A regional education authority is equipping the automation classrooms of its technical colleges through an open tender. It needs a small six-axis collaborative arm with a vacuum gripper and a wrist camera, so that students can program pick-and-place and sorting beside the machine, without a fence. The tender runs for several years at 1,500 arms a year.

The arms live in cupboards and are carried to a bench by one person. The rooms are dry, at 10 to 35 °C, and have no compressed air. Only a mains adapter and a stop button may stand beside the arm. Students also teach positions by leading the arm by hand.

If power fails or the stop is pressed, the arm must hold its place and a stop must not drop the part. After switching on it must know its position without a homing run. College technicians replace a failed drive with hand tools.

| Item | Target or limit |
|---|---|
| Reach, base axis to wrist centre | 440 mm |
| Payload at the tool face, gripper and camera included | 0.6 kg |
| Part lifted, smooth and flat | 0.1 kg |
| Joint speed | 180°/s |
| Repeatability | ±0.5 mm |
| Turn of base and of tool, camera connected | one full turn each way |
| Mass, complete | 12 kg at most |
| Footprint | 170 x 210 mm at most |
| Bench fixing | four M8 on 116 x 160 mm |
| Supply | 24 V adapter, 16.5 A; 150 W average at work |
| Tool face | ISO 9409-1-50-4-M6 |
| Camera | 90 x 25 x 25 mm, two M3 at 45 mm, USB to the user's computer |
| Safety | ISO 10218-1, ISO/TS 15066; two-channel stop |
| Price, complete | 6,000 euros |

## Design

**What the stretched arm asks of its joints**

The worst static case is the arm held out level with full payload. I allow moving masses of 0.7 kg at 0.10 m from the shoulder axis, 2.0 at 0.22, 1.3 at 0.36, 0.9 at 0.44 and 0.77 at 0.51. That gives 9.81 x 1.77 = 17 N m at J2, and I design for 18. Reaching 180°/s in 0.25 s with about 0.65 kg m² of links adds 8 N m, and the rotor a few more, so J2 sees just under 30 N m for a moment.

J3 holds about 7 N m. J1 carries no weight about its own axis, but its bearing takes the 18 N m as a tilting moment. J4 and J5 hold about 1 N m at most, and J6 only the camera's offset, about 0.1 N m.

Repeatability decides the gear. An economical two-stage planetary gear with 10 arcminutes of play lets the tool wander 1.5 mm at 0.5 m, or ±0.7 mm, from J1 alone. I take strain wave gears at 100:1, whose teeth stay in mesh without play. At 180°/s the motor then turns at 3,000 rpm.

**Two sizes of joint, not six**

One small size throughout would be cheapest, but its gear is rated at 5.4 N m with a 19 N m peak. J3 already needs 7 and J2 needs 18. One large size throughout would put heavy drives at the wrist, where J2 has to lift them. So there are two cartridges:

- **Large (J1 to J3):** gear 24 N m rated, 54 peak; motor 0.42 N m at 3,200 rpm, or 42 N m at the output before losses.
- **Small (J4 to J6):** gear 5.4 N m rated, 19 peak (18 used at J5); motor 0.1 N m, or 10 N m before losses. At these joints the hollow shaft for the wires matters more than the torque.

Each output runs on one crossed roller bearing. At J1, 18 N m over its 42.5 mm mean diameter makes a couple of about 420 N, modest for a 30 x 55 x 10 bearing. Spring-applied brakes of 0.32 and 0.14 N m on the motor shafts hold 32 and 14 N m at the outputs, so a power failure leaves the arm standing.

The price rules out joint torque sensors and a second encoder on each output. Contact is sensed from motor current. One two-track magnet ring on each motor shaft gives the angle, and a turn counter on a lithium cell keeps the count while the adapter is off. That removes the homing run.

**Links that fold past each other**

Lengths of 200 mm for the upper arm and 227.6 mm for the forearm, with an 87 mm offset at the elbow, reach 200 + √(227.6² + 87²) = 443.7 mm. If the upper arm lay in the forearm's plane, the two would collide on folding and places near the base would be lost. I set it to one side, about 120 mm from the base axis, so the forearm swings past it.

The J5 drive is the awkward one. A complete cartridge on the J5 axis would put its driver board 112 mm from the arm's centre plane, with plugs beyond that. I place the motor 87 mm back in the forearm and drive the gear by a toothed belt, which keeps the skin within 95.5 mm. The belt sits ahead of the reducer: 18 N m / 100 on a 12.7 mm pitch radius is about 14 N at peak, so a 4 mm belt will do. After the reducer it would pull about 1,400 N.

The links are curved, closed and hollow. Milling them from solid at this volume would break the price, and pressure die casting can't withdraw a steel core from a bent elbow. They are A356 gravity castings over sand cores, with 3 mm walls, machined only where other pieces seat. At the upper arm's waist, roughly 54 x 64 mm, the 54 N m peak gives about 7 MPa, so casting and stiffness set the wall.

A cartridge slides into a link on a 72 or 58 mm spigot. One 3 mm pin sets its angle. Six radial M3 screws hold it at J1 to J4; at J6 its bearing cap is screwed to the wrist instead. At 54 N m each screw carries 54 / 0.036 / 6 = 250 N, about 56 MPa across the thread root. Silicone bands cover the screws.

The cartridges' housings, caps, flanges and rear plates are turned from 6061 bar and drilled, which needs no tooling and suits 4,500 of most patterns a year. The output hubs are 7075, because their screws load a small face. Motor shafts are C45 steel with ground seats. Gears, motors, brakes, bearings, seals and encoder rings are bought; gears and brakes are made to order for the hollow shaft.

**Wires through turning joints**

A full turn either way rules out cables looped outside the joints. Loose, fine-stranded PTFE wires run through an 8 mm tube inside the hollow shaft on each joint's axis, which shields them from the motor's 3,000 rpm. They take the motion by twisting. Held only at the flange they would twist too sharply at J1 and J4, so a small sheet arch, used on J1 to J4 alike, carries the clip 31 mm further out. At J1 that leaves 132 mm, and 360° over 132 mm is 2,730° a metre.

Thirteen wires run up to J3. The motor supply has four each way, 16.5 / 4 = 4.1 A apiece. Eight wires go on to J6 and four to the tool.

**Base and stop circuit**

The controller must fit the footprint, so it lies on a bent sheet tray in the cast base with its connectors at the rear. All three large motors at rated torque and full speed would ask 3 x 0.42 N m x 314 rad/s = 396 W before losses, which is already all that the adapter gives, so the controller holds the motors' sum to 14 A. Braking energy goes into a 3.9 ohm resistor on the tray. There is no fan.

Either stop channel closes the brakes at once and cuts motor power 0.2 s later. Encoders and pump stay live, so position and part are both kept.

**Tool end**

Without compressed air, the pump has to ride on the gripper. A 15 mm cup at 40 kPa has 177 mm² x 0.04 = 7 N in theory; I count on 6 N, six times the weight of a 0.1 kg part. Gripper and camera take up to 0.45 kg of the payload. A spigot and dowel return the camera to its place after a tool change. The flange also carries the tool socket and the hand-guiding button. At the wrist's full 73 mm, a tool that centres on the standard's 63 mm outside wouldn't go on. The flange therefore starts with a 63 mm collar, 6 mm long, and the socket and button sit behind it. That makes the flange 24 mm long and puts its face 67.5 mm from the wrist centre.

**Building and repairing it**

Each cartridge is built, wired and tested on the bench. The arm then goes together from the base upward: plug the wires, slide the cartridge home on its pin, drive the radial screws, add the next link. The J5 gear is built into the forearm, followed by its motor and belt, then J6 and the tool flange. The bands and the controller tray come after that, and the gripper and camera last.

For repair at J1 to J4 a band peels off and the screws are in reach, but changing J1 means lifting off everything above it. A new J5 belt means setting that joint's zero again. Unplugging a drive cuts the encoder cell off from it and the joints beyond, so their zeros must be set again too.

**Check against the brief**

- **Reach:** met, 443.7 mm.
- **Payload 0.6 kg:** met on torque, 18 N m held against 24 rated at J2; to be tested for heat in a 35 °C room and for stiff grease at 10 °C.
- **Part 0.1 kg:** met, with about 0.15 kg left for it.
- **180°/s:** met by motor speed for one joint at a time, 3,200 rpm / 100 = 192°/s. The current limit slows J1 to J3 when all are heavily loaded. That stays open: I have to work out whether the brief's loads reach 14 A, and if so ask the authority whether slower moves will do.
- **±0.5 mm:** to be tested.
- **Full turn each way:** the joints allow it. The inner wires twist close to their reckoned limit, 4,530 of 4,910° a metre at J6, with no life test behind it; if they fail one, the stretch on the axis must grow. With the camera connected it is missed, because its USB lead hangs outside and can't follow full turns. Before release the USB wires must run inside the arm too, from the tool flange to the rear of the base; whether they fit the 8 mm tubes, bear the twist and still carry the picture has to be worked out and tested.
- **Mass:** met, under 12 kg. My budget was 8.4 kg; I now estimate 9.4 kg, to be weighed.
- **Footprint:** met, 146 x 186 mm of 170 x 210, with the four M8 holes on 116 x 160 mm in the mounting plate.
- **Supply:** 24 V and 16.5 A met, with 14 A for the motors and 1.5 for the rest; 150 W average to be tested.
- **Tool face:** met in bolt circle, recess, pin hole and 63 mm outside; the fits of recess and outside are still to be set.
- **Camera fixing:** met, two M3 at 45 mm.
- **Holding, stop and position without homing:** provided for in the circuit, to be tested.
- **Safety standards:** not shown. The stop has two channels, but force limiting must also survive a single fault, and each joint has one encoder: a second check on it must be worked out. Contact force, to be tested, depends on how finely motor current shows a touch.
- **Leading by hand:** the button is there; whether the arm follows lightly without torque sensors is to be tested.
- **Drive change with hand tools:** to be tested.
- **Price:** not costed; quotes must settle it before release. The two shared cartridge sizes, cast links, single encoders and missing torque sensors serve it.

Changes due before release aren't in the model yet: it has no USB wires inside the arm and no second check on the encoders.

Two weak spots remain. The controller must keep the links apart near the ends of travel: I expect the wrist to meet the shoulder at about -2° of J3, and the tool plug, turned inward, to meet the forearm at about 100° of J5. The encoder cell lasts roughly two years unpowered (1.2 Ah / 60 µA = 20,000 h) and must be changed with the adapter on, or the zeros are lost.

design.py (build123d, millimetres) builds the pieces and their assembly, and ends with product, the parts list, where each made piece names the folder of its shop programs. Its other words: bodies: what moves as one, the first standing still; joins: how the copies of a body hold; joints: a tree, each at 0 in the pose drawn; couples: gears, screws, belts and cables; order: each copy with the way it comes from, and how far; show: about six seconds of the product at work; stands: false if it is held, hung or bolted down; mounted: what a wall, door or bench holds; yearly: how many are made in a year; spec: the ratings, loads, sizes and flows of such a product; drives: what moves each axis; tools: tool points with their payload; unit: two parts of one bought reducer or screw; harnesses: wires and cables with their ends, holds and runs, cut to length; tolerances: datums, sizes and fits that matter, by piece. Part 1 of 3:

FILE: design.py
"""Six-axis collaborative arm, 440 mm reach, with controller in its base, vacuum gripper and wrist camera."""
import math
from collections import defaultdict, namedtuple
from functools import cache
from types import SimpleNamespace

from build123d import *


# ---- Axes. In each link x points forward, y to the robot's left and z up.
SHOULDER_Z, UPPER_ARM, ELBOW_OFFSET, FOREARM, WRIST = 243.3, 200, 87, 227.6, 67.5
POSE = {"J1": 16, "J2": 2, "J3": 85, "J4": 0, "J5": 82, "J6": -158}  # with all joints at zero the camera faces away from the column
# Inside these ranges the controller keeps the links and the tool apart: the wrist off the shoulder, camera and plug off the forearm
RANGE = {"J1": (-360, 360), "J2": (-150, 150), "J3": (-3.5, 300), "J4": (-360, 360), "J5": (-124, 124), "J6": (-360, 360)}
SPEED, RATIO, PAYLOAD = 180, 100, 0.6
J1_Z, J2_Y, J4_X, J5_Y, J6_Z = 161, 76, 64, 39, -43  # where the joints part; J3 parts in line with J2
BASE_BAND, ARM_BAND, FOREARM_BAND = 38, 30, 38
BAND_T, BAND_PLAY, BAND_GRIP = 1, 0.25, 0.4
WALL, COVER_WALL, NECK_ROOT = 3, 2, 3
EDGE, SLIP, GAP = 0.3, 0.04, 0.5  # lead-in chamfer, play of spigots, running gap between links
PITCH = {2: 0.4, 2.5: 0.45, 3: 0.5, 4: 0.7, 5: 0.8, 6: 1, 8: 1}
CLEAR = {2: 2.4, 2.5: 2.9, 3: 3.4, 4: 4.5, 5: 5.5, 6: 6.6, 8: 9}
SINK, SUNK = 7.2, 0.24  # countersink for ISO 10642 M3, and how deep the head lies in it
PIN_D, PIN_ROOM, SPLINE_PIN = 3, 1, 8  # dowels of the joints, and the room under their ends
PIN_SLIP, PIN_POSITION = 0.05, 0.02  # a dowel is pressed into one piece; its play in the next takes up the position zones of both
SPLINE_SLIP = 0.1  # play of the dowels in the circular spline, which its rim centres and the tie screws clamp
KEY_PIN, KEY_PROUD, KEY_IN, KEY_SLOT = 6, 2, 2.5, (6, 3.1, 4.5)  # the pin that clocks a link; its slot's centres, width and depth

# ---- Joint cartridges: z runs from the bearing cap's face toward the motor
CAP_T, CAP_LIP, FLANGE_L, COLLAR_Z, WEB_Z, SPIGOT_Z, RIM_W = 3, 1.5, 12, -2, -6, 14, 8.5
FIXED_SCREW_Z, TURNING_SCREW_Z = 8.5, -7
PILOT_D, PILOT_L, TUBE_D, TUBE_WALL, CLAMP_T = 12, 2, 8, 0.3, 1.5
SHAFT_D, SHAFT_BORE, END_D, BORE_FLATS = 15, 10, 14, 13
END_FLATS = BORE_FLATS - 0.2  # the round seat centres cam, pulley and brake disc; the flats only drive them
BOND, RING_PRESS, RING_SLIP = 0.04, 0.005, 0.02  # play of bonded seats; ball bearings: grip of the journal (k5), play of the floating ring
SEAT_PRESS, CAM_PRESS = 0.01, 0.022  # grip of the front bearing's seat (M6) and of the wave generator, which so runs true within 0.02
CAM_BAND = 0.004  # either way on the wave generator's seat: 14 p5 in a bore of 14 H6
SHIM, NIP = 0.1, 0.03  # each ring of a roller bearing is measured and shimmed, so that it stands 0.02 to 0.04 proud and is clamped
CAM_SEAT, PULLEY_SEAT, MAGNET_SEAT, JOURNAL_D, SPRING_H = END_D + CAM_PRESS, END_D - BOND, END_D - 0.01, SHAFT_D + RING_PRESS, 0.6
BALL_D, BALL_W, BALL_RINGS = 24, 5, (17.9, 18.4)  # bearing 6802
SEAL_D, SEAL_W, CORD, SQUEEZED = 21, 3, 1, 0.8
TUBE_SEAL_D, TUBE_SEAL_W = 11, 2.5
BRAKE_L, BRAKE_BACK_D, BRAKE_STEP = 9, 32, 2.5  # the brake's back is stepped for its screws and the motor's plug
MOTOR_MAGNET_D, MAGNET_T, MAGNET_HUB_D, MAGNET_SLEEVE_D = 30, 1.5, 22, 17
MAGNET_FOOT, MAGNET_SCREW_Z, MAGNET_TOP, SET_SCREW_L = 5, 11, 13.6, 4  # heights over the rear plate
MASTER_TRACK_R, NONIUS_TRACK_R = 13.04, 9.44  # 32 and 31 pole pairs, for the iC-MU
BOARD_T, DRIVER_T, DRIVER_W, BOARD_HOLE, POST_L, DRIVER_POST_L = 1.6, 2, 59, 2.7, 14, 15
BUSH_HOLE, BUSH_BORE, BUSH_BARB, BUSH_MOUTH = 9.5, 7, 1, 2.5
LEAD_PITCH, LEAD_WINDOW, LEAD_TURN, BRAKE_LEAD_TURN = 2.4, (9, 3), 240, 115
CLIPS, CLIP_T, CLIP_W, CLIP_REACH = {"Large cable clip": 4.5, "Cable clip": 3.1, "Thin cable clip": 1.7, "Lead clip": 3.6}, 0.8, 6, 5.8
ARCH_T, ARCH_BEND, ARCH_SPAN, ARCH_W, ARCH_H, ARCH_R, ARCH_FOOT, ARCH_BACK = 2, 2, 31, 6, 31, 9, 9.5, 4.7  # carries a clip on the output's axis
BUS_X, BUS_Y = -15.2, 8.3  # the pins of a driver's bus sockets that lie nearest to its x axis
NANO_PITCH, NANO_PEG, NANO_PEG_D = 2.5, 7.18, 1.7  # Nano-Fit sockets


def cartridge(**sizes):
    """One size of joint, with its stations along the axis."""
    s = SimpleNamespace(**sizes)
    s.neck = s.skin - 2 * BAND_T
    s.roller_z = CAP_LIP + s.roller_w
    s.shim_z = s.roller_z - NIP
    s.cup_z = s.roller_z + 2
    s.clamp_z = s.cup_z + s.boss_t
    s.gear_z = s.cup_z + s.cup_l
    s.spline_z = s.gear_z - s.spline_w
    s.rim_z = s.spline_z + PILOT_L + SQUEEZED
    s.front_z = s.gear_z + GAP + SEAL_W
    s.stack_z = s.front_z + BALL_W + 1 + s.winding
    s.rear_z = s.stack_z + s.stack + s.winding + 1
    s.end_z = s.rear_z + 1.5
    s.plate_z = s.rear_z + BALL_W + 1
    s.board_z = s.plate_z + DRIVER_POST_L
    s.rim_d = s.spline_d + 4
    s.cup_room = round(s.teeth_d + 2.5)
    s.gland_d = s.cup_room + 3
    return s


LARGE = cartridge(name="Large", skin=80, spigot=72, roller_bore=30, roller_d=55, roller_w=10, hub_d=36, cap_bore=48,
                  teeth_d=43.2, cup_l=28, boss_d=27, boss_t=3.5, boss_pcd=19, boss_m=5, spline_d=62, spline_w=6.5, tie_pcd=56,
                  stator_d=50, stator_bore=35, stack=14, winding=4, rotor_d=33.8, rotor_bore=26, slots=18, lead_r=21.5, window_r=21.5,
                  brake_d=39, boss_screw="Screw M5x25", tie_screw="Screw M3x50", neck_screw="Sunk screw M3x8", boss_pin=20,
                  rated=24, peak=54, amps=7.4, phase_wire="AWG20", board_d=64, bus_rows=7, motor_socket=(-8, 23.8))
SMALL = cartridge(name="Small", skin=74, spigot=58, roller_bore=25, roller_d=41, roller_w=8, hub_d=29, cap_bore=36,
                  teeth_d=35.6, cup_l=13, boss_d=23, boss_t=2.5, boss_pcd=17, boss_m=3, spline_d=52, spline_w=5, tie_pcd=46,
                  stator_d=40, stator_bore=25.5, stack=8, winding=3.5, rotor_d=24.7, rotor_bore=17, slots=12, lead_r=18, window_r=17.4,
                  brake_d=34, boss_screw="Screw M3x20", tie_screw="Screw M3x45", neck_screw="Sunk screw M3x12", boss_pin=16,
                  rated=5.4, peak=19, amps=2.7, phase_wire="AWG22", board_d=54, bus_rows=4, motor_socket=(-8, 21))
WRIST_CAP_D, WRIST_CAP_PCD, WRIST_WALL_Y = 73, 64.5, 34

# ---- J5 belt stage, 2 mm pitch
PULLEY_TEETH, BELT_L, BELT_W, BELT_T, PULLEY_W = 40, 254, 4, 0.75, 6.5
PULLEY_D = round(2 * PULLEY_TEETH / math.pi - 0.5, 1)
CENTRES = BELT_L / 2 - PULLEY_TEETH
SLIM_D, SLIM_W, SLIM_RINGS = 21, 4, (17.2, 18.4)  # bearing 6702
SLIM_Z = SMALL.gear_z + 1.5
PULLEY_Z = SLIM_Z + 2 * SLIM_W + GAP
MOTOR_X, PAD_Y, MOTOR_PLATE_T = FOREARM - CENTRES, 55, 4
MOTOR_PULLEY_Z = PAD_Y + SMALL.rim_z - J5_Y - PULLEY_Z - PULLEY_W
MOTOR_PILOT, MOTOR_PLATE_BORE, BELT_TAKE_UP = SMALL.gear_z - SMALL.rim_z, 19, 3
RIM_RELIEF_W, RIM_RELIEF = 4, 0.3  # in the motor plate, under the rim of the motor housing
PULLEY_FLANGE_T, GUARD_T, GUARD_W, GUARD_POST_Y = 4.5, 2, 20, -22.5
GUARD_Z = SMALL.gear_z + PULLEY_FLANGE_T + POST_L
TAIL_L, TAIL_W, TAIL_SCREWS = 53, 36, [(45, -10), (45, 10)]
COVER_Y, COVER_SCREWS = 70, [(x, z) for x in (166, 205) for z in (-26, 26)]
GATE_POCKET_X, GATE_POCKET_W, GATE_POCKET = 101.5, 6, 0.6  # in the cover's rim, toward the elbow

# ---- Base
PLATE_L, PLATE_W, PLATE_T, PLATE_X, BENCH_HOLES = 146, 186, 10, -16, (116, 160)
BOX_L, BOX_W, BOX_H, BOX_X, BOX_R, BOX_DRAFT = 136, 106, 76, -18, 12, 1.5
FOOT_L, FOOT_W, FOOT_T, FOOT_X, FOOT_HOLES = 104, 130, 6, 2, (84, 119)
COLUMN_ROOT, COLUMN_FILLET, BOX_FILLET = 82, 4, 2.5
TRAY_T, TRAY_Z, TRAY_FRONT, TRAY_BACK, TRAY_W, PANEL_W, PANEL_H, TRAY_BEND = 2, 3, 44, -84.5, 96, 82, 42, 2
TRAY_SCREWS = [(x, y) for x in (-62, 26) for y in (-44, 44)]
MAIN_BACK, MAIN_L, MAIN_W, MAIN_Z = -82, 120, 76, TRAY_Z + TRAY_T + POST_L  # controller board
MAIN_POSTS, ARM_SOCKET = [(x, y) for x in (-56, 22) for y in (-33, 33)], (19, 0)
RESISTOR, RESISTOR_X, RESISTOR_LUG, RESISTOR_HOLES = (50, 40, 7), -15, 1.5, 58  # braking resistor
RESISTOR_SOCKET, THERMOSTAT_SOCKET = (30, -8.5), (30, 33.5)
PORTS = {"power": (-33.9, 9.5, 19), "ethernet": (-18.4, 17, 15), "terminals": (15.5, 46.3, 13)}  # y, width, height; each passes its plug
PORT_X = TRAY_BACK - 1  # mouths of the inlet and the terminals, proud of the panel
INLET_PEG, INLET_H = (PORT_X + 8.6, PORTS["power"][0]), 16  # Mega-Fit socket
ARM_PEG = (ARM_SOCKET[0] + 1.34, ARM_SOCKET[1] - NANO_PITCH / 2)  # upright Nano-Fit socket
JACK_PEGS = [(MAIN_BACK + 8.6, PORTS["ethernet"][0] + y) for y in (-5.71, 5.71)]  # RJ45 jack

# ---- Tool flange (ISO 9409-1-50-4-M6), camera and gripper: z from the flange's face
ISO_PCD, ISO_D, ISO_RECESS, ISO_DEPTH, ISO_PIN = 50, 63, 31.5, 6, 6
TOOL_Z = WRIST + J6_Z
TOOL_FLOOR, TOOL_SEAT, TOOL_BORE, TOOL_HUB_D, TOOL_PCD, TOOL_WELL, SOCKET_Z = 13, 19.5, 42, 57, 50, 11.8, 14.6
SPOT_D, SPOT_DEPTH, BARREL_L, LOCK_NUT_T, SOCKET_MOUTH = 14, 0.8, 6, 2, 8.5  # of the socket and the hand-guiding button
TOOL_BOARD_D, TOOL_BOARD_T, TOOL_BOARD_PCD, WASHER_T = 41.5, 1, 35.6, 0.5
BRACKET_T, TONGUE_W, CAMERA_X, CAMERA_DROP, CAMERA_PAD = 8, 58, -56, 16, 20
BRACKET_SPIGOT, BRACKET_BORE, DOWEL_L = (ISO_RECESS - 0.02, 3), 25, 16
CAMERA_L, CAMERA_W, CAMERA_H, CAMERA_HOLES, CAMERA_WELL = 90, 25, 25, 45, 3
RIM_L, RIM_B, GRIPPER_PLATE_T, RIM_T, RIM_SCREW_R = 89, 75, 3, 2, 40.5
DOME_D, DOME_H, DOME_R, DOME_DRAFT, DOME_HOLE, DOME_DISH = 71, 48, 16, 1.5, 16, (26, 0.7)
GRIPPER_Z = -BRACKET_T - GRIPPER_PLATE_T
MANIFOLD, AIR_D, AIR_Z, PORT_GLAND = (14, 16, 45), 2.5, -27, 5
PUMP, PUMP_Z, PUMP_SCREWS = (20, 20, 36), -21, [(0, -11), (4.5, -35)]
VALVE, VALVE_Z, VALVE_SCREWS = (12, 15, 17), -23, [(-4.5, -20), (4.5, -20)]
SWITCH_D, SWITCH_L, SWITCH_THREAD = 10, 12, 3.5  # vacuum switch
GROMMET_Z, GROMMET_D, LEAD_D = -14, 7, CLIPS["Lead clip"]
LEAD_CLIP_Z = -16

# ---- Skins. A row is one hoop of the link's cage: inner point, outer point, width across, fullness (2 is an ellipse).
SHOULDER_MOUTH = J1_Z + FLANGE_L - SHOULDER_Z
NEAR_Y, FAR_Y = J2_Y + FLANGE_L - ARM_BAND, J2_Y + FLANGE_L
NEAR_X, FAR_X = J4_X + FLANGE_L - FOREARM_BAND, J4_X + FLANGE_L
TIP_Y, STUB_Y, WRIST_MOUTH = J5_Y + CAP_T, J5_Y - GAP, J6_Z + CAP_T
SHOULDER_ROWS = [(40, SHOULDER_MOUTH, -40, SHOULDER_MOUTH, 80), (40, -61, -40, -57, 80), (40, -49, -44, -14, 84), (40, -40, -45, 44, 86),
                 (47, -40, 6, 43, 84), (54, -40, 45, 40, 80), (NEAR_Y, -40, NEAR_Y, 40, 80)]
ARM_HALF = [(FAR_Y, 40, FAR_Y, -40, 80), (90, 40, 99, -40, 80), (92, 42, 133, -38, 80), (92, 51, 142, 14, 76), (94, 76, 148, 70, 64, 2.2)]
UPPER_ARM_ROWS = ARM_HALF + [(y0, UPPER_ARM - z0, y1, UPPER_ARM - z1, *rest) for y0, z0, y1, z1, *rest in reversed(ARM_HALF)]
ELBOW_LOWER_ROWS = [(NEAR_Y, 40, NEAR_Y, -40, 80), (51, 40, 44, -40, 80), (44, 40, -4, -40, 81), (36, 39, -40, -40, 82), (35, 42, -44, 12, 78)]
ELBOW_UPPER_ROWS = [(33, 45, -35, 40, 69), (33, 48, -37, 75, 73), (34, 50, -40, 126, 76), (35, 50, 8, 125, 75), (37, 50, 30, 124, 74), (NEAR_X, 50, NEAR_X, 124, 74)]
FOREARM_ROWS = [(FAR_X, -37, FAR_X, 37, 74), (90, -37, 83, 37, 74), (134, -40, 93, 38, 79), (175, -38, 99, 52, 82),
                (173, 6, 102, 95, 77, 2.1), (174, 43, 156, 95, 72, 2.5),
                (185, 44, 212, 94, 73, 2.6), (FOREARM - 37, 45, FOREARM + 32, 95.5, 74, 2.2), (FOREARM - 37, 43, FOREARM + 37, 54, 74),
                (FOREARM - 37, TIP_Y, FOREARM + 37, TIP_Y, 74)]
WRIST_ROWS = [(37, WRIST_MOUTH, -37, WRIST_MOUTH, 74), (37, -39, -37, -28, 74), (37, -38, -37, 16, 75), (37, -37, -37, 53, 76, 2.1),
              (37.5, -37, 12, 50, 75), (38, -37, 31, 38, 74), (STUB_Y, -37, STUB_Y, 37, 74)]

X, Y, Z = Vector(1, 0, 0), Vector(0, 1, 0), Vector(0, 0, 1)
ON = (Align.CENTER, Align.CENTER, Align.MIN)
OVER = Rot(180, 0, 0)


def frame(origin, z, x):
    return Plane(origin, x_dir=x, z_dir=z).location


# Each cartridge's frame in the link that holds it (seat) and in the link on its output (out)
SEAT = {"J1": frame((0, 0, J1_Z), -Z, -X), "J2": frame((0, J2_Y, 0), -Y, -Z), "J3": frame((0, J2_Y, 0), -Y, -X),
        "J4": frame((J4_X, 0, ELBOW_OFFSET), -X, -Z), "J5": frame((FOREARM, J5_Y, 0), Y, Z), "J6": frame((0, 0, J6_Z), Z, Y)}
OUT = {"J1": frame((0, 0, J1_Z - SHOULDER_Z), -Z, -Y), "J2": frame((0, J2_Y, 0), -Y, Z), "J3": frame((0, J2_Y, UPPER_ARM), -Y, -Z),
       "J4": frame((J4_X, 0, 0), -X, -Y), "J5": frame((0, J5_Y, 0), Y, X), "J6": frame((0, 0, TOOL_Z), Z, X)}
MOTOR_SEAT = frame((MOTOR_X, PAD_Y + SMALL.rim_z, 0), -Y, -X)
LEADS = Rot(0, 0, LEAD_TURN)  # its y points to a motor's phase leads
ARCH = frame((0, -ARCH_BACK, WEB_Z), Y, X)  # the clip arch on an output flange


# ---- Turned shapes and hole patterns
Turning = namedtuple("Turning", "start outside inside")  # steps (diameter, up to z), from start
Holes = namedtuple("Holes", "places d depth thread length through sink well ream", defaults=(0, 0, True, 0, None, False))


def contour(turning):
    """Corners (r, z) of the half section, up the outside and down the bore, with every proud edge chamfered."""
    sides = []
    for steps in (turning.outside, turning.inside):
        starts = [turning.start] + [z for _, z in steps]
        sides.append([Vector(d / 2, z) for (d, to), low in zip(steps, starts) for z in (low, to)])
    loop, corners = sides[0] + sides[1][::-1], []
    for before, here, after in zip(loop[-1:] + loop, loop, loop[1:] + loop[:1]):
        a, b = before - here, after - here
        size = min(EDGE, 0.4 * a.length, 0.4 * b.length)
        corners += [here + a.normalized() * size, here + b.normalized() * size] if b.cross(a).Z > 0 else [here]
    return [(p.X, p.Y) for p in corners]


def turn(turning):
    with BuildSketch(Plane.XZ) as half:
        Polygon(*contour(turning), align=None)
    revolve(half.sketch, Axis.Z)


def ring(outside, inside, start, end):
    return Turning(start, [(outside, end)], [(inside, end)])


def circle_of(count, pcd, z, start=0, down=False):
    """Places on a bolt circle; each one's z points out of the face."""
    return [Rot(0, 0, start + 360 * k / count) * Pos(pcd / 2, 0, z) * Rot(180 * down, 0, 0) for k in range(count)]


def radial(d, z):
    return [Rot(0, 0, 15 + 60 * k) * Pos(d / 2, 0, z) * Rot(0, 90, 0) for k in range(6)]


def within(place, places, depth=0):
    return [place * p * Pos(0, 0, -depth) for p in places]


def clearance(places, m, depth, **head):
    return Holes(places, CLEAR[m], depth, **head)


def tapped(places, m, length, through=False):
    return Holes(places, m - PITCH[m], length + (0 if through else 2 * PITCH[m]), m, length, through)


def reamed(places, d, depth, through=False):
    return Holes(places, d, depth, through=through, ream=True)


def drill(*patterns):
    for h in patterns:
        r = h.d / 2
        if h.thread:
            side = [(h.thread / 2, 0), (h.thread / 2, -h.length)] + ([] if h.through else [(r, -h.length), (r, -h.depth)])
        elif h.sink:
            side = [(h.sink / 2 + EDGE, EDGE), (r, r - h.sink / 2), (r, -h.depth)]
        else:
            side = [(r, 0), (r, -h.depth)]
        if h.well:
            side[:1] = [(h.well[0] / 2, 0), (h.well[0] / 2, -h.well[1]), (side[0][0], -h.well[1])]
        if not h.sink:
            side[0] = (side[0][0], 0.05)
        with BuildSketch(Plane.XZ) as half:
            Polygon((0, side[0][1]), (0, -h.depth), *reversed(side), align=None)
        hole = revolve(half.sketch, Axis.Z, mode=Mode.PRIVATE)
        with Locations(*h.places):
            add(hole, mode=Mode.SUBTRACT)


def turned(turning, *patterns):
    with BuildPart() as piece:
        turn(turning)
        drill(*patterns)
    return piece.part


def rod(place, d, start, end, mode=Mode.ADD):
    with Locations(place * Pos(0, 0, min(start, end))):
        Cylinder(d / 2, abs(end - start), align=ON, mode=mode)


def cap_screws(s, z):
    return circle_of(6, (s.roller_d + s.spigot) / 2, z, 30, down=True)


def wrist_cap_screws(z):
    return circle_of(6, WRIST_CAP_PCD, z, down=True)


def tie_screws(s, z):
    return circle_of(6, s.tie_pcd, z)


def boss_screws(s, z):
    return circle_of(6, s.boss_pcd, z)


def boss_pins(s, z):
    return circle_of(2, s.boss_d - 5, z, 90)


def hub_pin_holes(s):
    return reamed(boss_pins(s, s.cup_z), PIN_D, s.cup_z - CAP_LIP, True)


def output_pin_holes(s, place=Pos()):
    return reamed(within(place, boss_pins(s, CAP_LIP)), PIN_D + PIN_SLIP, s.boss_pin - s.clamp_z + CAP_LIP + PIN_ROOM)


def spline_pins(s, z):
    return circle_of(2, s.tie_pcd, z, 90)


def housing_pin_holes(s):
    return reamed(spline_pins(s, s.spline_z), PIN_D, SPLINE_PIN / 2 + PIN_ROOM)


def key_place(s, z):
    """On the spigot, midway between two radial screws."""
    return Rot(0, 0, 45) * Pos(s.spigot / 2, 0, z)


def key_hole(s, z):
    return reamed([key_place(s, z) * Rot(0, 90, 0)], PIN_D, KEY_PIN - KEY_PROUD + PIN_ROOM)


def guard_posts(z):
    """Each one's y points to the other."""
    return [Pos(side * CLIP_REACH, GUARD_POST_Y, z) * Rot(0, 0, side * 90) for side in (1, -1)]


def brake_screws(s, z):
    return circle_of(2, s.brake_d - 5, z)


def board_posts(s, z):
    return circle_of(3, s.tie_pcd, z, 30)


def arch_screws(y):
    return [frame((side * ARCH_SPAN / 2, y, ARCH_FOOT), Y, X) for side in (-1, 1)]


def bus_socket_rows(s):
    """The y of the first and the last pins of a driver's two bus sockets."""
    far = BUS_Y + (s.bus_rows - 1) * NANO_PITCH
    return [(-BUS_Y, -far), (far, BUS_Y)]


# ---- Made pieces of a cartridge: each is its turning and its hole patterns
def gear_housing(s):
    top = s.spline_z + PILOT_L
    return (Turning(CAP_T, [(s.spigot - SLIP, SPIGOT_Z), (s.rim_d, top)],
                    [(s.roller_d, s.shim_z + SHIM), (s.cup_room, s.spline_z - SQUEEZED), (s.gland_d, s.spline_z), (s.spline_d, top)]),
            tapped(cap_screws(s, CAP_T), 3, 6.5), tapped(tie_screws(s, s.spline_z), 3, 9.5), tapped(radial(s.spigot, FIXED_SCREW_Z), 3, 6),
            housing_pin_holes(s), key_hole(s, CAP_T + KEY_IN))


def bearing_cap(s, d=None):
    return (Turning(0, [(d or s.neck, CAP_T)], [(s.cap_bore, CAP_LIP), (s.roller_d + 0.1, CAP_T)]), clearance(cap_screws(s, 0), 3, CAP_T, sink=SINK))


def wrist_cap():
    return (*bearing_cap(SMALL, WRIST_CAP_D), clearance(wrist_cap_screws(0), 3, CAP_T, sink=SINK))


def output_flange(s):
    return (Turning(-FLANGE_L, [(s.spigot - SLIP, COLLAR_Z), (s.neck, -GAP), (s.hub_d, CAP_LIP)], [(s.spigot - 2 * RIM_W, WEB_Z), (PILOT_D, CAP_LIP)]),
            tapped(boss_screws(s, CAP_LIP), s.boss_m, CAP_LIP - WEB_Z, True), tapped(within(ARCH, arch_screws(0)), 2.5, -GAP - WEB_Z, s is SMALL),
            tapped(radial(s.spigot, TURNING_SCREW_Z), 3, 6), output_pin_holes(s), key_hole(s, COLLAR_Z - KEY_IN))


def output_hub(s):
    top = s.cup_z + PILOT_L
    return (Turning(-PILOT_L, [(PILOT_D - 0.02, CAP_LIP), (s.roller_bore, s.shim_z + SHIM), (s.hub_d, s.cup_z - GAP), (s.boss_d, s.cup_z), (PILOT_D - 0.02, top)],
                    [(TUBE_D + BOND, top)]),
            clearance(boss_screws(s, s.cup_z), s.boss_m, s.cup_z - CAP_LIP), hub_pin_holes(s))


def motor_housing(s):
    return (Turning(s.rim_z, [(s.rim_d, s.gear_z + 2), (s.spline_d, s.end_z)],
                    [(s.spline_d, s.gear_z), (s.gland_d, s.gear_z + SQUEEZED), (SEAL_D, s.front_z), (BALL_D - SEAT_PRESS, s.front_z + BALL_W),
                     (s.stator_d - 2, s.stack_z), (s.stator_d + 0.05, s.end_z)]),
            clearance(tie_screws(s, s.end_z), 3, s.end_z - s.gear_z))


def rear_plate(s):
    return (Turning(s.rear_z, [(s.stator_d, s.end_z), (s.spline_d, s.plate_z)], [(BALL_D + RING_SLIP, s.rear_z + BALL_W), (SEAL_D, s.plate_z)]),
            clearance(tie_screws(s, s.plate_z), 3, s.plate_z - s.end_z), tapped(board_posts(s, s.plate_z), 2.5, s.plate_z - s.rear_z, True),
            tapped(brake_screws(s, s.plate_z), 2, s.plate_z - s.rear_z, True))


def windowed_rear_plate(s):
    turning, *patterns = rear_plate(s)
    with BuildPart() as plate:
        turn(turning)
        drill(*patterns)
        with BuildSketch(Plane.XY.offset(s.rear_z)):
            with Locations(LEADS * Pos(0, s.window_r)):
                SlotOverall(*LEAD_WINDOW)  # way out for the phase leads
        extrude(amount=s.plate_z - s.rear_z, mode=Mode.SUBTRACT)
    return plate.part


def motor_shaft(s, nose=None):
    """The turning, and the stretches with two flats: under the wave generator or pulley, and under brake disc and encoder ring."""
    start, seat = nose or (s.spline_z + EDGE, s.gear_z - EDGE)
    shoulder = s.rear_z - SPRING_H
    rotor = [(s.rotor_bore - BOND, s.stack_z + s.stack + 2), (17.5, shoulder)] if s is LARGE else [(s.rotor_bore - BOND, shoulder)]
    tail = (s.plate_z - GAP, s.plate_z + MAGNET_TOP - EDGE)
    steps = [(PULLEY_SEAT if nose else CAM_SEAT, s.gear_z - EDGE), (JOURNAL_D, s.front_z + BALL_W), (17.5, s.front_z + BALL_W + 1),
             (s.rotor_bore + 2, s.stack_z - 2), *rotor, (JOURNAL_D, tail[0]), (MAGNET_SEAT, tail[1])]
    seal_seat = [] if nose else [(TUBE_SEAL_D, start + TUBE_SEAL_W)]
    return Turning(start, steps, [*seal_seat, (SHAFT_BORE, steps[-1][1])]), [(start, seat), tail]


def pulley_shaft():
    start, seat, end = SMALL.spline_z + EDGE, SMALL.gear_z - EDGE, PULLEY_Z + PULLEY_W
    steps = [(CAM_SEAT, seat), (JOURNAL_D, PULLEY_Z - GAP), (16.5, PULLEY_Z + GAP), (PULLEY_SEAT, end)]
    return Turning(start, steps, [(TUBE_SEAL_D, start + TUBE_SEAL_W), (SHAFT_BORE, end)]), [(start, seat), (PULLEY_Z + GAP, end)]


def flatted(turning, flats):
    with BuildPart() as shaft:
        turn(turning)
        for start, end in flats:
            with Locations(*circle_of(2, END_FLATS + 2, start)):
                Box(2, END_D, end - start, align=ON, mode=Mode.SUBTRACT)
    return shaft.part


def pulley_housing():
    s, face, top = SMALL, SMALL.gear_z + PULLEY_FLANGE_T, PULLEY_Z - GAP
    return (Turning(s.rim_z, [(s.rim_d, face), (SLIM_D + 6, top)],
                    [(s.spline_d, s.gear_z), (s.gland_d, s.gear_z + SQUEEZED), (SLIM_D - 2, SLIM_Z), (SLIM_D - SEAT_PRESS, top)]),
            clearance(tie_screws(s, face), 3, PULLEY_FLANGE_T), tapped(guard_posts(face), 2.5, PULLEY_FLANGE_T, True))


def clamp_ring(s):
    with BuildPart() as washer:
        with BuildSketch():
            Circle(s.boss_d / 2 + GAP)
            Circle(TUBE_D / 2 + GAP, mode=Mode.SUBTRACT)
            with Locations(*boss_screws(s, 0)):
                Circle(CLEAR[s.boss_m] / 2, mode=Mode.SUBTRACT)
        extrude(amount=CLAMP_T)
    return washer.part


# Each tube ends just under a snap bush that stands still, so that no wire bends over its turning rim
TUBE_L = {size: z - BUSH_BARB - GAP + PILOT_L for size, z in (("Large", LARGE.board_z), ("Small", SMALL.board_z), ("Short", GUARD_Z))}


def cable_tube(size):
    with BuildPart() as tube:
        Cylinder(TUBE_D / 2, TUBE_L[size], align=ON)
        Hole(TUBE_D / 2 - TUBE_WALL)
    return tube.part


def make_large_gear_housing():
    return turned(*gear_housing(LARGE))


def make_small_gear_housing():
    return turned(*gear_housing(SMALL))


def make_large_bearing_cap():
    return turned(*bearing_cap(LARGE))


def make_small_bearing_cap():
    return turned(*bearing_cap(SMALL))


def make_wrist_cap():
    return turned(*wrist_cap())


def make_large_output_flange():
    return turned(*output_flange(LARGE))


def make_small_output_flange():
    return turned(*output_flange(SMALL))


def make_large_output_hub():
    return turned(*output_hub(LARGE))


def make_small_output_hub():
    return turned(*output_hub(SMALL))


def make_large_motor_housing():
    return turned(*motor_housing(LARGE))


def make_small_motor_housing():
    return turned(*motor_housing(SMALL))


def make_large_rear_plate():
    return windowed_rear_plate(LARGE)


def make_small_rear_plate():
    return windowed_rear_plate(SMALL)


def make_large_motor_shaft():
    return flatted(*motor_shaft(LARGE))


def make_small_motor_shaft():
    return flatted(*motor_shaft(SMALL))


BELT_NOSE = (MOTOR_PULLEY_Z, MOTOR_PULLEY_Z + PULLEY_W - GAP)


def make_belt_motor_shaft():
    return flatted(*motor_shaft(SMALL, BELT_NOSE))


def make_pulley_shaft():
    return flatted(*pulley_shaft())


def make_pulley_housing():
    return turned(*pulley_housing())


def make_large_clamp_ring():
    return clamp_ring(LARGE)


def make_small_clamp_ring():
    return clamp_ring(SMALL)


def make_large_cable_tube():
    return cable_tube("Large")


def make_small_cable_tube():
    return cable_tube("Small")


def make_short_cable_tube():
    return cable_tube("Short")


PLATE_CLIPS = [Pos(0, -21, MOTOR_PLATE_T), Pos(32, -8, MOTOR_PLATE_T)]  # they keep the wrist's wires off shaft and belt
MOTOR_PLATE_HOLES = [tapped(tie_screws(SMALL, MOTOR_PLATE_T), 3, MOTOR_PLATE_T + MOTOR_PILOT, True),
                     tapped(PLATE_CLIPS[:1], 2.5, MOTOR_PLATE_T + MOTOR_PILOT, True), tapped(PLATE_CLIPS[1:], 2.5, MOTOR_PLATE_T, True)]


def motor_plate_outline():
    with BuildSketch() as outline:
        Circle(SMALL.rim_d / 2)
        with Locations((TAIL_L / 2, 0)):
            RectangleRounded(TAIL_L, TAIL_W, 4)
        fillet(outline.vertices().filter_by(lambda v: 0 < v.X < TAIL_L / 2), 10)
        Circle(MOTOR_PLATE_BORE / 2, mode=Mode.SUBTRACT)
        with Locations(*TAIL_SCREWS):
            SlotCenterToCenter(BELT_TAKE_UP, CLEAR[4], mode=Mode.SUBTRACT)  # the belt is tensioned here
    return outline.sketch


def make_motor_plate():
    with BuildPart() as plate:
        extrude(motor_plate_outline(), MOTOR_PLATE_T)
        rod(Pos(), SMALL.spline_d - SLIP + 2 * RIM_RELIEF_W, 0, RIM_RELIEF, Mode.SUBTRACT)
        rod(Pos(), SMALL.spline_d - SLIP, -MOTOR_PILOT, RIM_RELIEF)  # centres the motor, which is clamped on its face alone
        Hole(MOTOR_PLATE_BORE / 2)
        drill(*MOTOR_PLATE_HOLES)
    return plate.part


def guard_outline():
    """It carries the wrist's wires over the pulley, and is narrow enough for the belt to lift off over it."""
    with BuildSketch() as outline:
        Circle(GUARD_W / 2)
        Rectangle(GUARD_W, 4.5 - GUARD_POST_Y, align=(Align.CENTER, Align.MAX))
        fillet(outline.vertices().group_by(Axis.Y)[0], 3)
        Circle(BUSH_HOLE / 2, mode=Mode.SUBTRACT)
        with Locations(*guard_posts(0)):
            Circle(BOARD_HOLE / 2, mode=Mode.SUBTRACT)
    return outline.sketch


def make_pulley_guard():
    with BuildPart() as guard:
        extrude(guard_outline(), GUARD_T)
    return guard.part


ARCH_FOLD = ARCH_T + ARCH_BEND


def arch_outline():
    """It holds the bus on the axis well beyond the flange, which spreads the joint's twist over a longer stretch."""
    with BuildSketch() as outline:
        RectangleRounded(ARCH_SPAN + ARCH_W, 2 * ARCH_H + ARCH_W, ARCH_R)
        RectangleRounded(ARCH_SPAN - ARCH_W, 2 * ARCH_H - ARCH_W, ARCH_R - ARCH_W, mode=Mode.SUBTRACT)
        split(bisect_by=Plane.ZX.offset(ARCH_FOLD))
        with Locations((CLIP_REACH, ARCH_H)):
            Circle(BOARD_HOLE / 2, mode=Mode.SUBTRACT)
    return outline.sketch


def arch_feet():
    """In x and z."""
    with BuildSketch() as feet:
        with Locations((-ARCH_SPAN / 2, 0), (ARCH_SPAN / 2, 0)):
            SlotCenterToCenter(2 * ARCH_FOOT, ARCH_W, rotation=90)
            with Locations((0, ARCH_FOOT)):
                Circle(BOARD_HOLE / 2, mode=Mode.SUBTRACT)
        split(bisect_by=Plane.ZX.offset(ARCH_FOLD))
    return feet.sketch


def make_clip_arch():
    with BuildPart() as arch:
        extrude(arch_outline(), ARCH_T)
        revolve(arch.faces().group_by(Axis.Y)[0], Axis((0, ARCH_FOLD, ARCH_FOLD), -X), 90)
        extrude(Plane.XZ * arch_feet(), ARCH_T, dir=Y)
    return arch.part


def band_section(s, width):
    """Its bead is stretched over the fixed neck; the rest stands clear of the turning one."""
    r, top = s.neck / 2, width - FLANGE_L
    return [(r + BAND_PLAY, EDGE - FLANGE_L), (s.skin / 2, EDGE - FLANGE_L), (s.skin / 2, top), (r - BAND_GRIP, top), (r - BAND_GRIP, SPIGOT_Z),
            (r + BAND_PLAY, SPIGOT_Z - 1)]


def band(s, width):
    with BuildPart() as sleeve:
        with BuildSketch(Plane.XZ):
            Polygon(*band_section(s, width), align=None)
        revolve(axis=Axis.Z)
    return sleeve.part


def make_base_band():
    return band(LARGE, BASE_BAND)


def make_arm_band():
    return band(LARGE, ARM_BAND)


def make_forearm_band():
    return band(SMALL, FOREARM_BAND)


# ---- Links: hollow castings, lofted through hoops. Each has an outside and a room, which take machining stock.
def hoops(rows, plane, start=0):
    cage = []
    for u0, v0, u1, v1, width, *full in rows:
        power, angles = 2 / (full or [2])[0], [math.radians(start + 15 * k) for k in range(24)]
        rim = [[math.copysign(abs(round(v, 9)) ** power, v) for v in (math.cos(a), math.sin(a))] for a in angles]
        cage.append([plane.from_local_coords(((u0 + u1 + c * (u0 - u1)) / 2, (v0 + v1 + c * (v0 - v1)) / 2, s * width / 2)) for c, s in rim])
    return cage


def heading(hoop, k):
    return ((hoop[(k + 1) % 24] - hoop[k - 1]) * 8 - (hoop[(k + 2) % 24] - hoop[k - 2])) / 12


CAGES = {"shoulder": hoops(SHOULDER_ROWS, Plane.YZ), "upper arm": hoops(UPPER_ARM_ROWS, Plane.YZ), "forearm": hoops(FOREARM_ROWS, Plane.XY),
         "elbow": hoops(ELBOW_LOWER_ROWS, Plane.YZ) + hoops(ELBOW_UPPER_ROWS, Plane.XZ, -90), "wrist": hoops(WRIST_ROWS, Plane.YZ)}


def faired(link, depth):
    """The link's cage with its corners cut twice, moved in by depth."""
    cage = CAGES[link]
    for _ in range(2):
        between = [[(p + q) / 2 for p, q in zip(a, b)] for a, b in zip(cage, cage[1:])]
        eased = [[(p + q * 6 + r) / 8 for p, q, r in zip(a, b, c)] for a, b, c in zip(cage, cage[1:], cage[2:])]
        cage = cage[:1] + [hoop for pair in zip(between, eased + cage[-1:]) for hoop in pair]
    moved = []
    for i, hoop in enumerate(cage):
        middle, mouth = (hoop[0] + hoop[12]) / 2, i in (0, len(cage) - 1)
        normals = [middle - p if mouth else heading(hoop, k).cross(cage[i + 1][k] - cage[i - 1][k]) for k, p in enumerate(hoop)]
        way = math.copysign(depth, sum(n.dot(middle - p) for n, p in zip(normals, hoop)))
        moved.append([p + n.normalized() * way for p, n in zip(hoop, normals)])
    return moved


@cache
def skin(link, depth=0):
    def quarter(hoop, k, pace):
        return Edge.make_spline((hoop + hoop)[k:k + 7], [heading(hoop, k) / pace, heading(hoop, k + 6) / pace], parameters=[pace * i for i in range(7)], scale=False)

    return Solid.make_loft([Wire([quarter(hoop, 6 * q, 1 + q % 2) for q in range(4)]) for hoop in faired(link, depth)])


Neck = namedtuple("Neck", "place size face root screws")


def fixed_neck(joint, s, band_width):
    return Neck(SEAT[joint], s, CAP_T, band_width - FLANGE_L, FIXED_SCREW_Z)


def turning_neck(joint, s):
    return Neck(OUT[joint], s, COLLAR_Z, -FLANGE_L, TURNING_SCREW_Z)


NECKS = {"base": [fixed_neck("J1", LARGE, BASE_BAND)], "shoulder": [turning_neck("J1", LARGE), fixed_neck("J2", LARGE, ARM_BAND)],
         "upper arm": [turning_neck("J2", LARGE), turning_neck("J3", LARGE)],
         "elbow": [fixed_neck("J3", LARGE, ARM_BAND), fixed_neck("J4", SMALL, FOREARM_BAND)], "forearm": [turning_neck("J4", SMALL)], "wrist": []}
RIMS = {"forearm": SEAT["J5"], "wrist": SEAT["J6"]}  # thick rims that a wrist cap is screwed to


def neck_holes(n):
    return clearance(within(n.place, radial(n.size.neck, n.screws)), 3, (n.size.neck - n.size.spigot) / 2 + GAP, sink=SINK)


def key_slot(s, place, face, inward=1):
    """Middle of the slot's mouth; x is radial and z points out of the link."""
    return place * key_place(s, face) * Rot(180 * (inward > 0), 0, 0)


def key_slots(link):
    """At each neck, and last at the rim."""
    return [key_slot(n.size, n.place, n.face, n.root) for n in NECKS[link]] + ([key_slot(SMALL, RIMS[link], CAP_T)] if link in RIMS else [])


def cut_key_slots(link):
    for mouth in key_slots(link):
        with BuildSketch(Plane(mouth).offset(GAP)) as slot:
            SlotCenterToCenter(*KEY_SLOT[:2])
        extrude(slot.sketch, -KEY_SLOT[2] - GAP, mode=Mode.SUBTRACT)


def add_necks(link, stock):
    for n in NECKS[link]:
        way = math.copysign(1, n.root)
        rod(n.place, n.size.neck + 2 * stock, n.face - way * stock, n.root)


def bore_necks(link, stock):
    for n in NECKS[link]:
        way = math.copysign(1, n.root)
        rod(n.place, n.size.skin, n.face, n.root + way * NECK_ROOT, Mode.SUBTRACT)
        rod(n.place, n.size.spigot - 2 * stock, n.face - way * 2, n.root + way * NECK_ROOT)


def link_outside(link, stock=0):
    with BuildPart() as outside:
        add(skin(link))
        add_necks(link, stock)
        if stock and link in RIMS:
            rod(RIMS[link], SMALL.skin - 0.1, CAP_T - stock, CAP_T)
        if link == "forearm":
            split(bisect_by=Plane.ZX.offset(COVER_Y + stock), keep=Keep.BOTTOM)
        if link == "wrist":
            rod(OUT["J5"], SMALL.hub_d + 2 * stock, -GAP, CAP_LIP + stock)  # bears on the roller bearing's inner ring
    return outside.part


def link_room(link, stock=0):
    with BuildPart() as room:
        add(skin(link, WALL))
        bore_necks(link, stock)
        if link == "wrist":
            rod(OUT["J5"], 2 * SMALL.skin, WRIST_WALL_Y - J5_Y, 0, Mode.SUBTRACT)  # wall that the J5 hub is screwed to
        if link in RIMS:
            rod(RIMS[link], SMALL.skin - 2, 0, SPIGOT_Z - 1, Mode.SUBTRACT)
            rod(RIMS[link], SMALL.spigot - 2 * stock, 0, SPIGOT_Z - 1)
        if link == "forearm":
            with Locations((MOTOR_X + TAIL_SCREWS[0][0], PAD_Y + stock - 10, 0)):
                Box(20, 20, TAIL_W + 6, mode=Mode.SUBTRACT)  # pad of the motor plate
            with BuildSketch(Plane.ZX.offset(TIP_Y)):  # lugs of the cover
                with Locations(*[(z + math.copysign(8, z), x) for x, z in COVER_SCREWS]):
                    SlotCenterToCenter(16, 7)
            extrude(amount=COVER_Y, mode=Mode.SUBTRACT)
    return room.part


LINK_HOLES = {"forearm": [tapped(within(SEAT["J5"], wrist_cap_screws(CAP_T)), 3, 6.5),
                          tapped([frame((MOTOR_X + x, PAD_Y, z), Y, X) for x, z in TAIL_SCREWS], 4, 7),
                          tapped([frame((x, COVER_Y, z), Y, X) for x, z in COVER_SCREWS], 2.5, 7)],
              "wrist": [tapped(within(SEAT["J6"], wrist_cap_screws(CAP_T)), 3, 6.5),
                        tapped(within(OUT["J5"], boss_screws(SMALL, CAP_LIP)), 3, J5_Y + CAP_LIP - WRIST_WALL_Y, True),
                        reamed([OUT["J5"] * Pos(0, 0, CAP_LIP)], PILOT_D, J5_Y + CAP_LIP - WRIST_WALL_Y, True), output_pin_holes(SMALL, OUT["J5"])]}


def hollow_link(link):
    with BuildPart() as casting:
        add(link_outside(link))
        add(link_room(link), mode=Mode.SUBTRACT)
        drill(*map(neck_holes, NECKS[link]), *LINK_HOLES.get(link, []))
        cut_key_slots(link)
    return casting.part


def make_shoulder():
    return hollow_link("shoulder")


def make_upper_arm():
    return hollow_link("upper arm")


def make_elbow():
    return hollow_link("elbow")


def make_forearm():
    return hollow_link("forearm")


def make_wrist():
    return hollow_link("wrist")


def cover_body(depth, low):
    """The forearm's skin, so deep in, from y = low outward, less the wells of the cover's screws."""
    with BuildPart() as body:
        add(skin("forearm", depth))
        split(bisect_by=Plane.ZX.offset(low))
        with Locations(*[frame((x, COVER_Y + COVER_WALL - depth, z), Y, X) for x, z in COVER_SCREWS]):
            Cone(2.6 + 0.7 * depth, 3.2 + 0.7 * depth, 24, align=ON, mode=Mode.SUBTRACT)
    return body.part


COVER_HOLES = clearance([frame((x, COVER_Y + COVER_WALL, z), Y, X) for x, z in COVER_SCREWS], 2.5, COVER_WALL)


def gate_pocket():
    """It keeps the gate's vestige off the forearm; the inner half of the rim still shuts the seam."""
    with BuildPart() as pocket:
        with BuildSketch(Plane((0, COVER_Y, 0), x_dir=-Z, z_dir=X)):
            Trapezoid(GATE_POCKET_W, GATE_POCKET, 60, align=(Align.CENTER, Align.MIN))
        extrude(amount=GATE_POCKET_X)
    return pocket.part


def make_forearm_cover():
    with BuildPart() as cover:
        add(cover_body(0, COVER_Y))
        add(cover_body(COVER_WALL, COVER_Y - 1), mode=Mode.SUBTRACT)
        add(gate_pocket(), mode=Mode.SUBTRACT)
        drill(COVER_HOLES)
    return cover.part


def base_body(depth=0):
    """Box and column, so deep under their skin."""
    top = J1_Z + FLANGE_L - BASE_BAND
    with BuildPart() as body:
        with BuildSketch():
            with Locations((BOX_X, 0)):
                RectangleRounded(BOX_L - 2 * depth, BOX_W - 2 * depth, BOX_R - depth)
        extrude(amount=BOX_H - depth, taper=BOX_DRAFT)
        fillet(body.edges().group_by(Axis.Z)[-1], 1 if depth else BOX_FILLET)
        with Locations((0, 0, BOX_H - depth)):
            Cone(COLUMN_ROOT / 2 - depth, LARGE.skin / 2 - depth, top - BOX_H + depth, align=ON)
        fillet(body.edges().filter_by(GeomType.CIRCLE).filter_by(lambda e: abs(e.radius - COLUMN_ROOT / 2 + depth) < 0.01), COLUMN_FILLET + depth / 2)
    return body.part


def base_outside(stock=0):
    with BuildPart() as outside:
        add(base_body())
        with BuildSketch():
            with Locations((FOOT_X, 0)):
                RectangleRounded(FOOT_L, FOOT_W, 5)
        extrude(amount=FOOT_T, taper=3)
        if stock:
            extrude(outside.faces().sort_by(Axis.Z)[0], stock)
            extrude(outside.faces().sort_by(Axis.Z)[-1], BASE_BAND - FLANGE_L - CAP_T + stock, taper=0.8)
        else:
            add_necks("base", 0)
    return outside.part


def base_room(stock=0):
    with BuildPart() as room:
        add(base_body(WALL))
        if stock:
            extrude(room.faces().sort_by(Axis.Z)[0], stock)
        bore_necks("base", stock)
        with BuildSketch(Plane.XY.offset(TRAY_Z + TRAY_T - stock)):  # lugs of the tray
            with Locations(*[(x, y + math.copysign(4, y)) for x, y in TRAY_SCREWS]):
                SlotCenterToCenter(8, 8, rotation=90)
        extrude(amount=7 + stock, mode=Mode.SUBTRACT)
    return room.part


def grid(x, size, z):
    return [Pos(x + i * size[0] / 2, j * size[1] / 2, z) for i in (-1, 1) for j in (-1, 1)]


BASE_HOLES = [clearance([p * OVER for p in grid(FOOT_X, FOOT_HOLES, 0)], 5, FOOT_T), tapped([Pos(x, y, TRAY_Z + TRAY_T) * OVER for x, y in TRAY_SCREWS], 3, 7, True)]


def make_base():
    with BuildPart() as base:
        add(base_outside())
        add(base_room(), mode=Mode.SUBTRACT)
        with BuildSketch(Plane.YZ.offset(BOX_X - BOX_L / 2)):  # bay of the connector panel
            RectangleRounded(PANEL_W + 1, 2 * (PANEL_H + GAP), 3)
        extrude(amount=8, mode=Mode.SUBTRACT)
        drill(*map(neck_holes, NECKS["base"]), *BASE_HOLES)
        cut_key_slots("base")
    return base.part


PLATE_HOLES = [tapped(grid(FOOT_X, FOOT_HOLES, 0), 5, PLATE_T, True), clearance(grid(PLATE_X, BENCH_HOLES, 0), 8, PLATE_T, sink=CLEAR[8] + 2 * EDGE)]


def mounting_plate_outline():
    with BuildSketch() as outline:
        with Locations((PLATE_X, 0)):
            RectangleRounded(PLATE_L, PLATE_W, 4)
    return outline.sketch

def make_mounting_plate():
    with BuildPart() as plate:
        extrude(mounting_plate_outline(), -PLATE_T)
        chamfer(plate.edges().filter_by(Plane.XY), EDGE)
        drill(*PLATE_HOLES)
    return plate.part


TRAY_FOLD = TRAY_BACK + TRAY_T + TRAY_BEND
RESISTOR_SCREWS = [(RESISTOR_X + side * RESISTOR_HOLES / 2, 0) for side in (-1, 1)]


def tray_floor():
    with BuildSketch() as floor:
        with Locations((TRAY_FRONT, 0)):
            RectangleRounded(TRAY_FRONT - TRAY_FOLD - 6, TRAY_W, 6, align=(Align.MAX, Align.CENTER))
            Rectangle(TRAY_FRONT - TRAY_FOLD, PANEL_W, align=(Align.MAX, Align.CENTER))
        with Locations(*TRAY_SCREWS):
            Circle(CLEAR[3] / 2, mode=Mode.SUBTRACT)
        with Locations(*MAIN_POSTS, *RESISTOR_SCREWS):
            Circle(BOARD_HOLE / 2, mode=Mode.SUBTRACT)
    return floor.sketch


def tray_panel():
    """The upright leg, in y and z."""
    with BuildSketch() as panel:
        with Locations((0, PANEL_H)):
            Rectangle(PANEL_W, PANEL_H - TRAY_Z - TRAY_T - TRAY_BEND, align=(Align.CENTER, Align.MAX))
        fillet(panel.vertices().group_by(Axis.Y)[-1], 3)
        for y, width, height in PORTS.values():
            with Locations((y, MAIN_Z + 1)):
                Rectangle(width, height, align=(Align.CENTER, Align.MIN), mode=Mode.SUBTRACT)
    return panel.sketch


def make_controller_tray():
    with BuildPart() as tray:
        extrude(Plane.XY.offset(TRAY_Z) * tray_floor(), TRAY_T)
        revolve(tray.faces().sort_by(Axis.X)[0], Axis((TRAY_FOLD, 0, TRAY_Z + TRAY_T + TRAY_BEND), Y), 90)
        extrude(Plane.YZ.offset(TRAY_BACK) * tray_panel(), TRAY_T)
    return tray.part


# ---- Boards
def make_controller_board():
    with BuildPart() as board:
        with BuildSketch():
            with Locations((MAIN_BACK + MAIN_L / 2, 0)):
                Rectangle(MAIN_L, MAIN_W)
            with Locations(*MAIN_POSTS):
                Circle(BOARD_HOLE / 2, mode=Mode.SUBTRACT)
            with Locations(*JACK_PEGS):
                Circle(3.25 / 2, mode=Mode.SUBTRACT)
            with Locations(INLET_PEG):
                Circle(3 / 2, mode=Mode.SUBTRACT)
            with Locations(ARM_PEG):
                Circle(1.3 / 2, mode=Mode.SUBTRACT)
        extrude(amount=BOARD_T)
    return board.part


def driver_board(s):
    pegs = [Pos(BUS_X + NANO_PITCH + NANO_PEG, y) for rows in bus_socket_rows(s) for y in rows]
    if s is SMALL:  # the large one's motor socket has soldered lugs
        pegs += [LEADS * Pos(*s.motor_socket) * Pos(NANO_PEG, side * NANO_PITCH) for side in (-1, 1)]
    with BuildPart() as board:
        with BuildSketch():
            Circle(s.board_d / 2)
            Rectangle(DRIVER_W, 2 * s.board_d, mode=Mode.INTERSECT)  # the large one's flats clear the elbow's wall
            Circle(BUSH_HOLE / 2, mode=Mode.SUBTRACT)
            with Locations(*board_posts(s, 0)):
                Circle(BOARD_HOLE / 2, mode=Mode.SUBTRACT)
            with Locations(*pegs):
                Circle(NANO_PEG_D / 2, mode=Mode.SUBTRACT)
        extrude(amount=DRIVER_T)
    return board.part


def make_large_driver_board():
    return driver_board(LARGE)


def make_small_driver_board():
    return driver_board(SMALL)


def tool_board_screws(z):
    return circle_of(2, TOOL_BOARD_PCD, z, 22.5)


def make_tool_board():
    with BuildPart() as board:
        with BuildSketch():
            Circle(TOOL_BOARD_D / 2)
            with Locations(*tool_board_screws(0)):
                Circle(BOARD_HOLE / 2, mode=Mode.SUBTRACT)
        extrude(amount=TOOL_BOARD_T)
    return board.part


# ---- Tool flange, camera bracket and gripper
def iso_screws(z, down=True):
    return circle_of(4, ISO_PCD, z, 45, down)


def tool_screws(z):
    return circle_of(4, TOOL_PCD, z, 22.5, down=True)


SOCKET = frame((0, WRIST_CAP_D / 2, SOCKET_Z), Y, -Z)
BUTTON = Rot(0, 0, 90) * SOCKET


def tool_hub():
    face = TOOL_SEAT - TOOL_Z
    return (Turning(face, [(TOOL_HUB_D - SLIP, -GAP), (SMALL.hub_d, CAP_LIP)], [(PILOT_D, CAP_LIP)]),
            tapped(boss_screws(SMALL, CAP_LIP), 3, CAP_LIP - face, True), tapped([p * OVER for p in tool_screws(-GAP)], 3, -GAP - face, True),
            output_pin_holes(SMALL))


def tool_flange():
    # Its face is ISO 9409-1-50-4-M6; socket and button sit behind the collar, which stays free for tools that centre on it
    top = TOOL_Z - GAP
    return (Turning(0, [(ISO_D, ISO_DEPTH), (WRIST_CAP_D, top)], [(ISO_RECESS, ISO_DEPTH), (PILOT_D, TOOL_FLOOR), (TOOL_BORE, TOOL_SEAT), (TOOL_HUB_D, top)]),
            tapped(iso_screws(0), 6, 12), reamed(circle_of(1, ISO_PCD, 0, down=True), ISO_PIN, ISO_PIN),
            clearance(tool_screws(0), 3, TOOL_SEAT, well=(6, TOOL_WELL)), tapped(tool_board_screws(TOOL_FLOOR), 2.5, 5.5),
            *[Holes([side], 8 - PITCH[8], (WRIST_CAP_D - TOOL_BORE) / 2 + GAP, 8, BARREL_L + 2, False, well=(SPOT_D, SPOT_DEPTH)) for side in (SOCKET, BUTTON)])


def make_tool_hub():
    return turned(*tool_hub())


def make_tool_flange():
    return turned(*tool_flange())


def camera_screws(z):
    return [Pos(CAMERA_X, side * CAMERA_HOLES / 2, z) for side in (-1, 1)]


BRACKET_HOLES = [clearance(iso_screws(-BRACKET_T), 6, BRACKET_T), reamed(circle_of(1, ISO_PCD, 0), ISO_PIN + PIN_SLIP, BRACKET_T, True),
                 clearance(camera_screws(0), 3, CAMERA_DROP, well=(6, CAMERA_WELL)),
                 clearance([Pos(-RIM_SCREW_R, 0, -BRACKET_T) * OVER], 3, 2, through=False)]  # room for the tip of the dome's rear screw


def bracket_outline():
    reach = CAMERA_PAD / 2 - CAMERA_X
    with BuildSketch() as outline:
        Circle(WRIST_CAP_D / 2)
        Rectangle(reach, TONGUE_W, align=(Align.MAX, Align.CENTER))
        fillet(outline.vertices().filter_by(lambda v: -reach + 1 < v.X < 0), 20)
        fillet(outline.vertices().group_by(Axis.X)[0], 4)
    return outline.sketch


def make_camera_bracket():
    with BuildPart() as bracket:
        extrude(bracket_outline(), -CAMERA_DROP)
        with Locations((CAMERA_X + CAMERA_PAD / 2, 0, -BRACKET_T)):
            Box(2 * WRIST_CAP_D, 2 * WRIST_CAP_D, CAMERA_DROP, align=(Align.MIN, Align.CENTER, Align.MAX), mode=Mode.SUBTRACT)
        rod(Pos(), BRACKET_SPIGOT[0], 0, BRACKET_SPIGOT[1])  # with the dowel, it puts the camera back in its place after a change of tool
        chamfer(bracket.edges().sort_by(Axis.Z)[-1], EDGE)
        rod(Pos(), ISO_RECESS, -BRACKET_T, ISO_DEPTH - BRACKET_T, Mode.SUBTRACT)
        Hole(BRACKET_BORE / 2)
        drill(*BRACKET_HOLES)
    return bracket.part


MANIFOLD_SCREWS = [Pos(0, y, 0) for y in (-4.5, 4.5)]
GRIPPER_PLATE_HOLES = [tapped(circle_of(2, 2 * RIM_SCREW_R, GRIPPER_PLATE_T), 3, GRIPPER_PLATE_T, True),
                       clearance(within(Pos(0, 0, GRIPPER_PLATE_T), MANIFOLD_SCREWS), 3, GRIPPER_PLATE_T, sink=SINK),
                       reamed(circle_of(1, ISO_PCD, GRIPPER_PLATE_T), ISO_PIN + PIN_SLIP, GRIPPER_PLATE_T, True)]  # without the bracket it takes M6x12 screws


def gripper_rim():
    """A round rim drawn out to an ear at each screw."""
    ear, r = 20, RIM_B / 2
    centre = RIM_L / 2 - ear
    along, across = (r - ear) / centre, math.sqrt(1 - ((r - ear) / centre) ** 2)
    with BuildSketch() as rim:
        with BuildLine():
            ThreePointArc((-r * along, r * across), (0, r), (r * along, r * across))
            ThreePointArc((-r * along, -r * across), (0, -r), (r * along, -r * across))
            for side in (-1, 1):
                x = side * (centre + ear * along)
                ThreePointArc((x, ear * across), (side * RIM_L / 2, 0), (x, -ear * across))
                Line((side * r * along, r * across), (x, ear * across))
                Line((side * r * along, -r * across), (x, -ear * across))
        make_face()
    return rim.sketch


def gripper_plate_outline():
    with BuildSketch() as outline:
        add(gripper_rim())
        with Locations(*iso_screws(0, down=False)):
            Circle(CLEAR[6] / 2, mode=Mode.SUBTRACT)
    return outline.sketch


def make_gripper_plate():
    with BuildPart() as plate:
        extrude(gripper_plate_outline(), GRIPPER_PLATE_T, dir=Z)
        drill(*GRIPPER_PLATE_HOLES)
    return plate.part


def dome_body(depth=0):
    top, low = DOME_D / 2 - depth, depth - DOME_H
    with BuildPart() as body:
        with BuildSketch(Plane.XZ) as half:
            Polygon((0, 0), (0, low), (top + low * math.tan(math.radians(DOME_DRAFT)), low), (top, 0), align=None)
            fillet(half.vertices().group_by(Axis.Y)[0].sort_by(Axis.X)[-1], DOME_R - depth)
        revolve(axis=Axis.Z)
        if not depth:
            extrude(gripper_rim(), RIM_T, dir=-Z)
            fillet(body.edges().filter_by_position(Axis.Z, -RIM_T - 0.1, -RIM_T + 0.1), 1)
            with Locations((0, 0, low)):  # dish round the cup
                Cone(DOME_DISH[0] / 2, DOME_DISH[0] / 2 - DOME_DISH[1], DOME_DISH[1], align=ON, mode=Mode.SUBTRACT)
    return body.part


GROMMET = frame((0, DOME_D / 2 + GROMMET_Z * math.tan(math.radians(DOME_DRAFT)), GROMMET_Z), Y, -Z)
DOME_HOLES = [clearance(circle_of(2, 2 * RIM_SCREW_R, -RIM_T, down=True), 3, RIM_T), Holes([Pos(0, 0, -DOME_H) * OVER], DOME_HOLE, COVER_WALL)]
GROMMET_HOLE = Holes([GROMMET * Pos(0, 0, GAP)], GROMMET_D, COVER_WALL + 1)


def make_gripper_dome():
    with BuildPart() as dome:
        add(dome_body())
        add(dome_body(COVER_WALL), mode=Mode.SUBTRACT)
        drill(*DOME_HOLES, GROMMET_HOLE)
    return dome.part


def manifold_side(points, x=-MANIFOLD[0] / 2):
    return [frame((x, y, z), -X, Z) for y, z in points]


CUP_PORT = Pos(0, 0, -MANIFOLD[2]) * OVER
SIDE_PORTS = [frame((side * MANIFOLD[0] / 2, 0, AIR_Z), X * side, Z) for side in (-1, 1)]  # valve and pump
SWITCH_PORT = frame((0, MANIFOLD[1] / 2, AIR_Z), Y, Z)
LEAD_CLIP = frame((0, -MANIFOLD[1] / 2, LEAD_CLIP_Z), -Y, X)
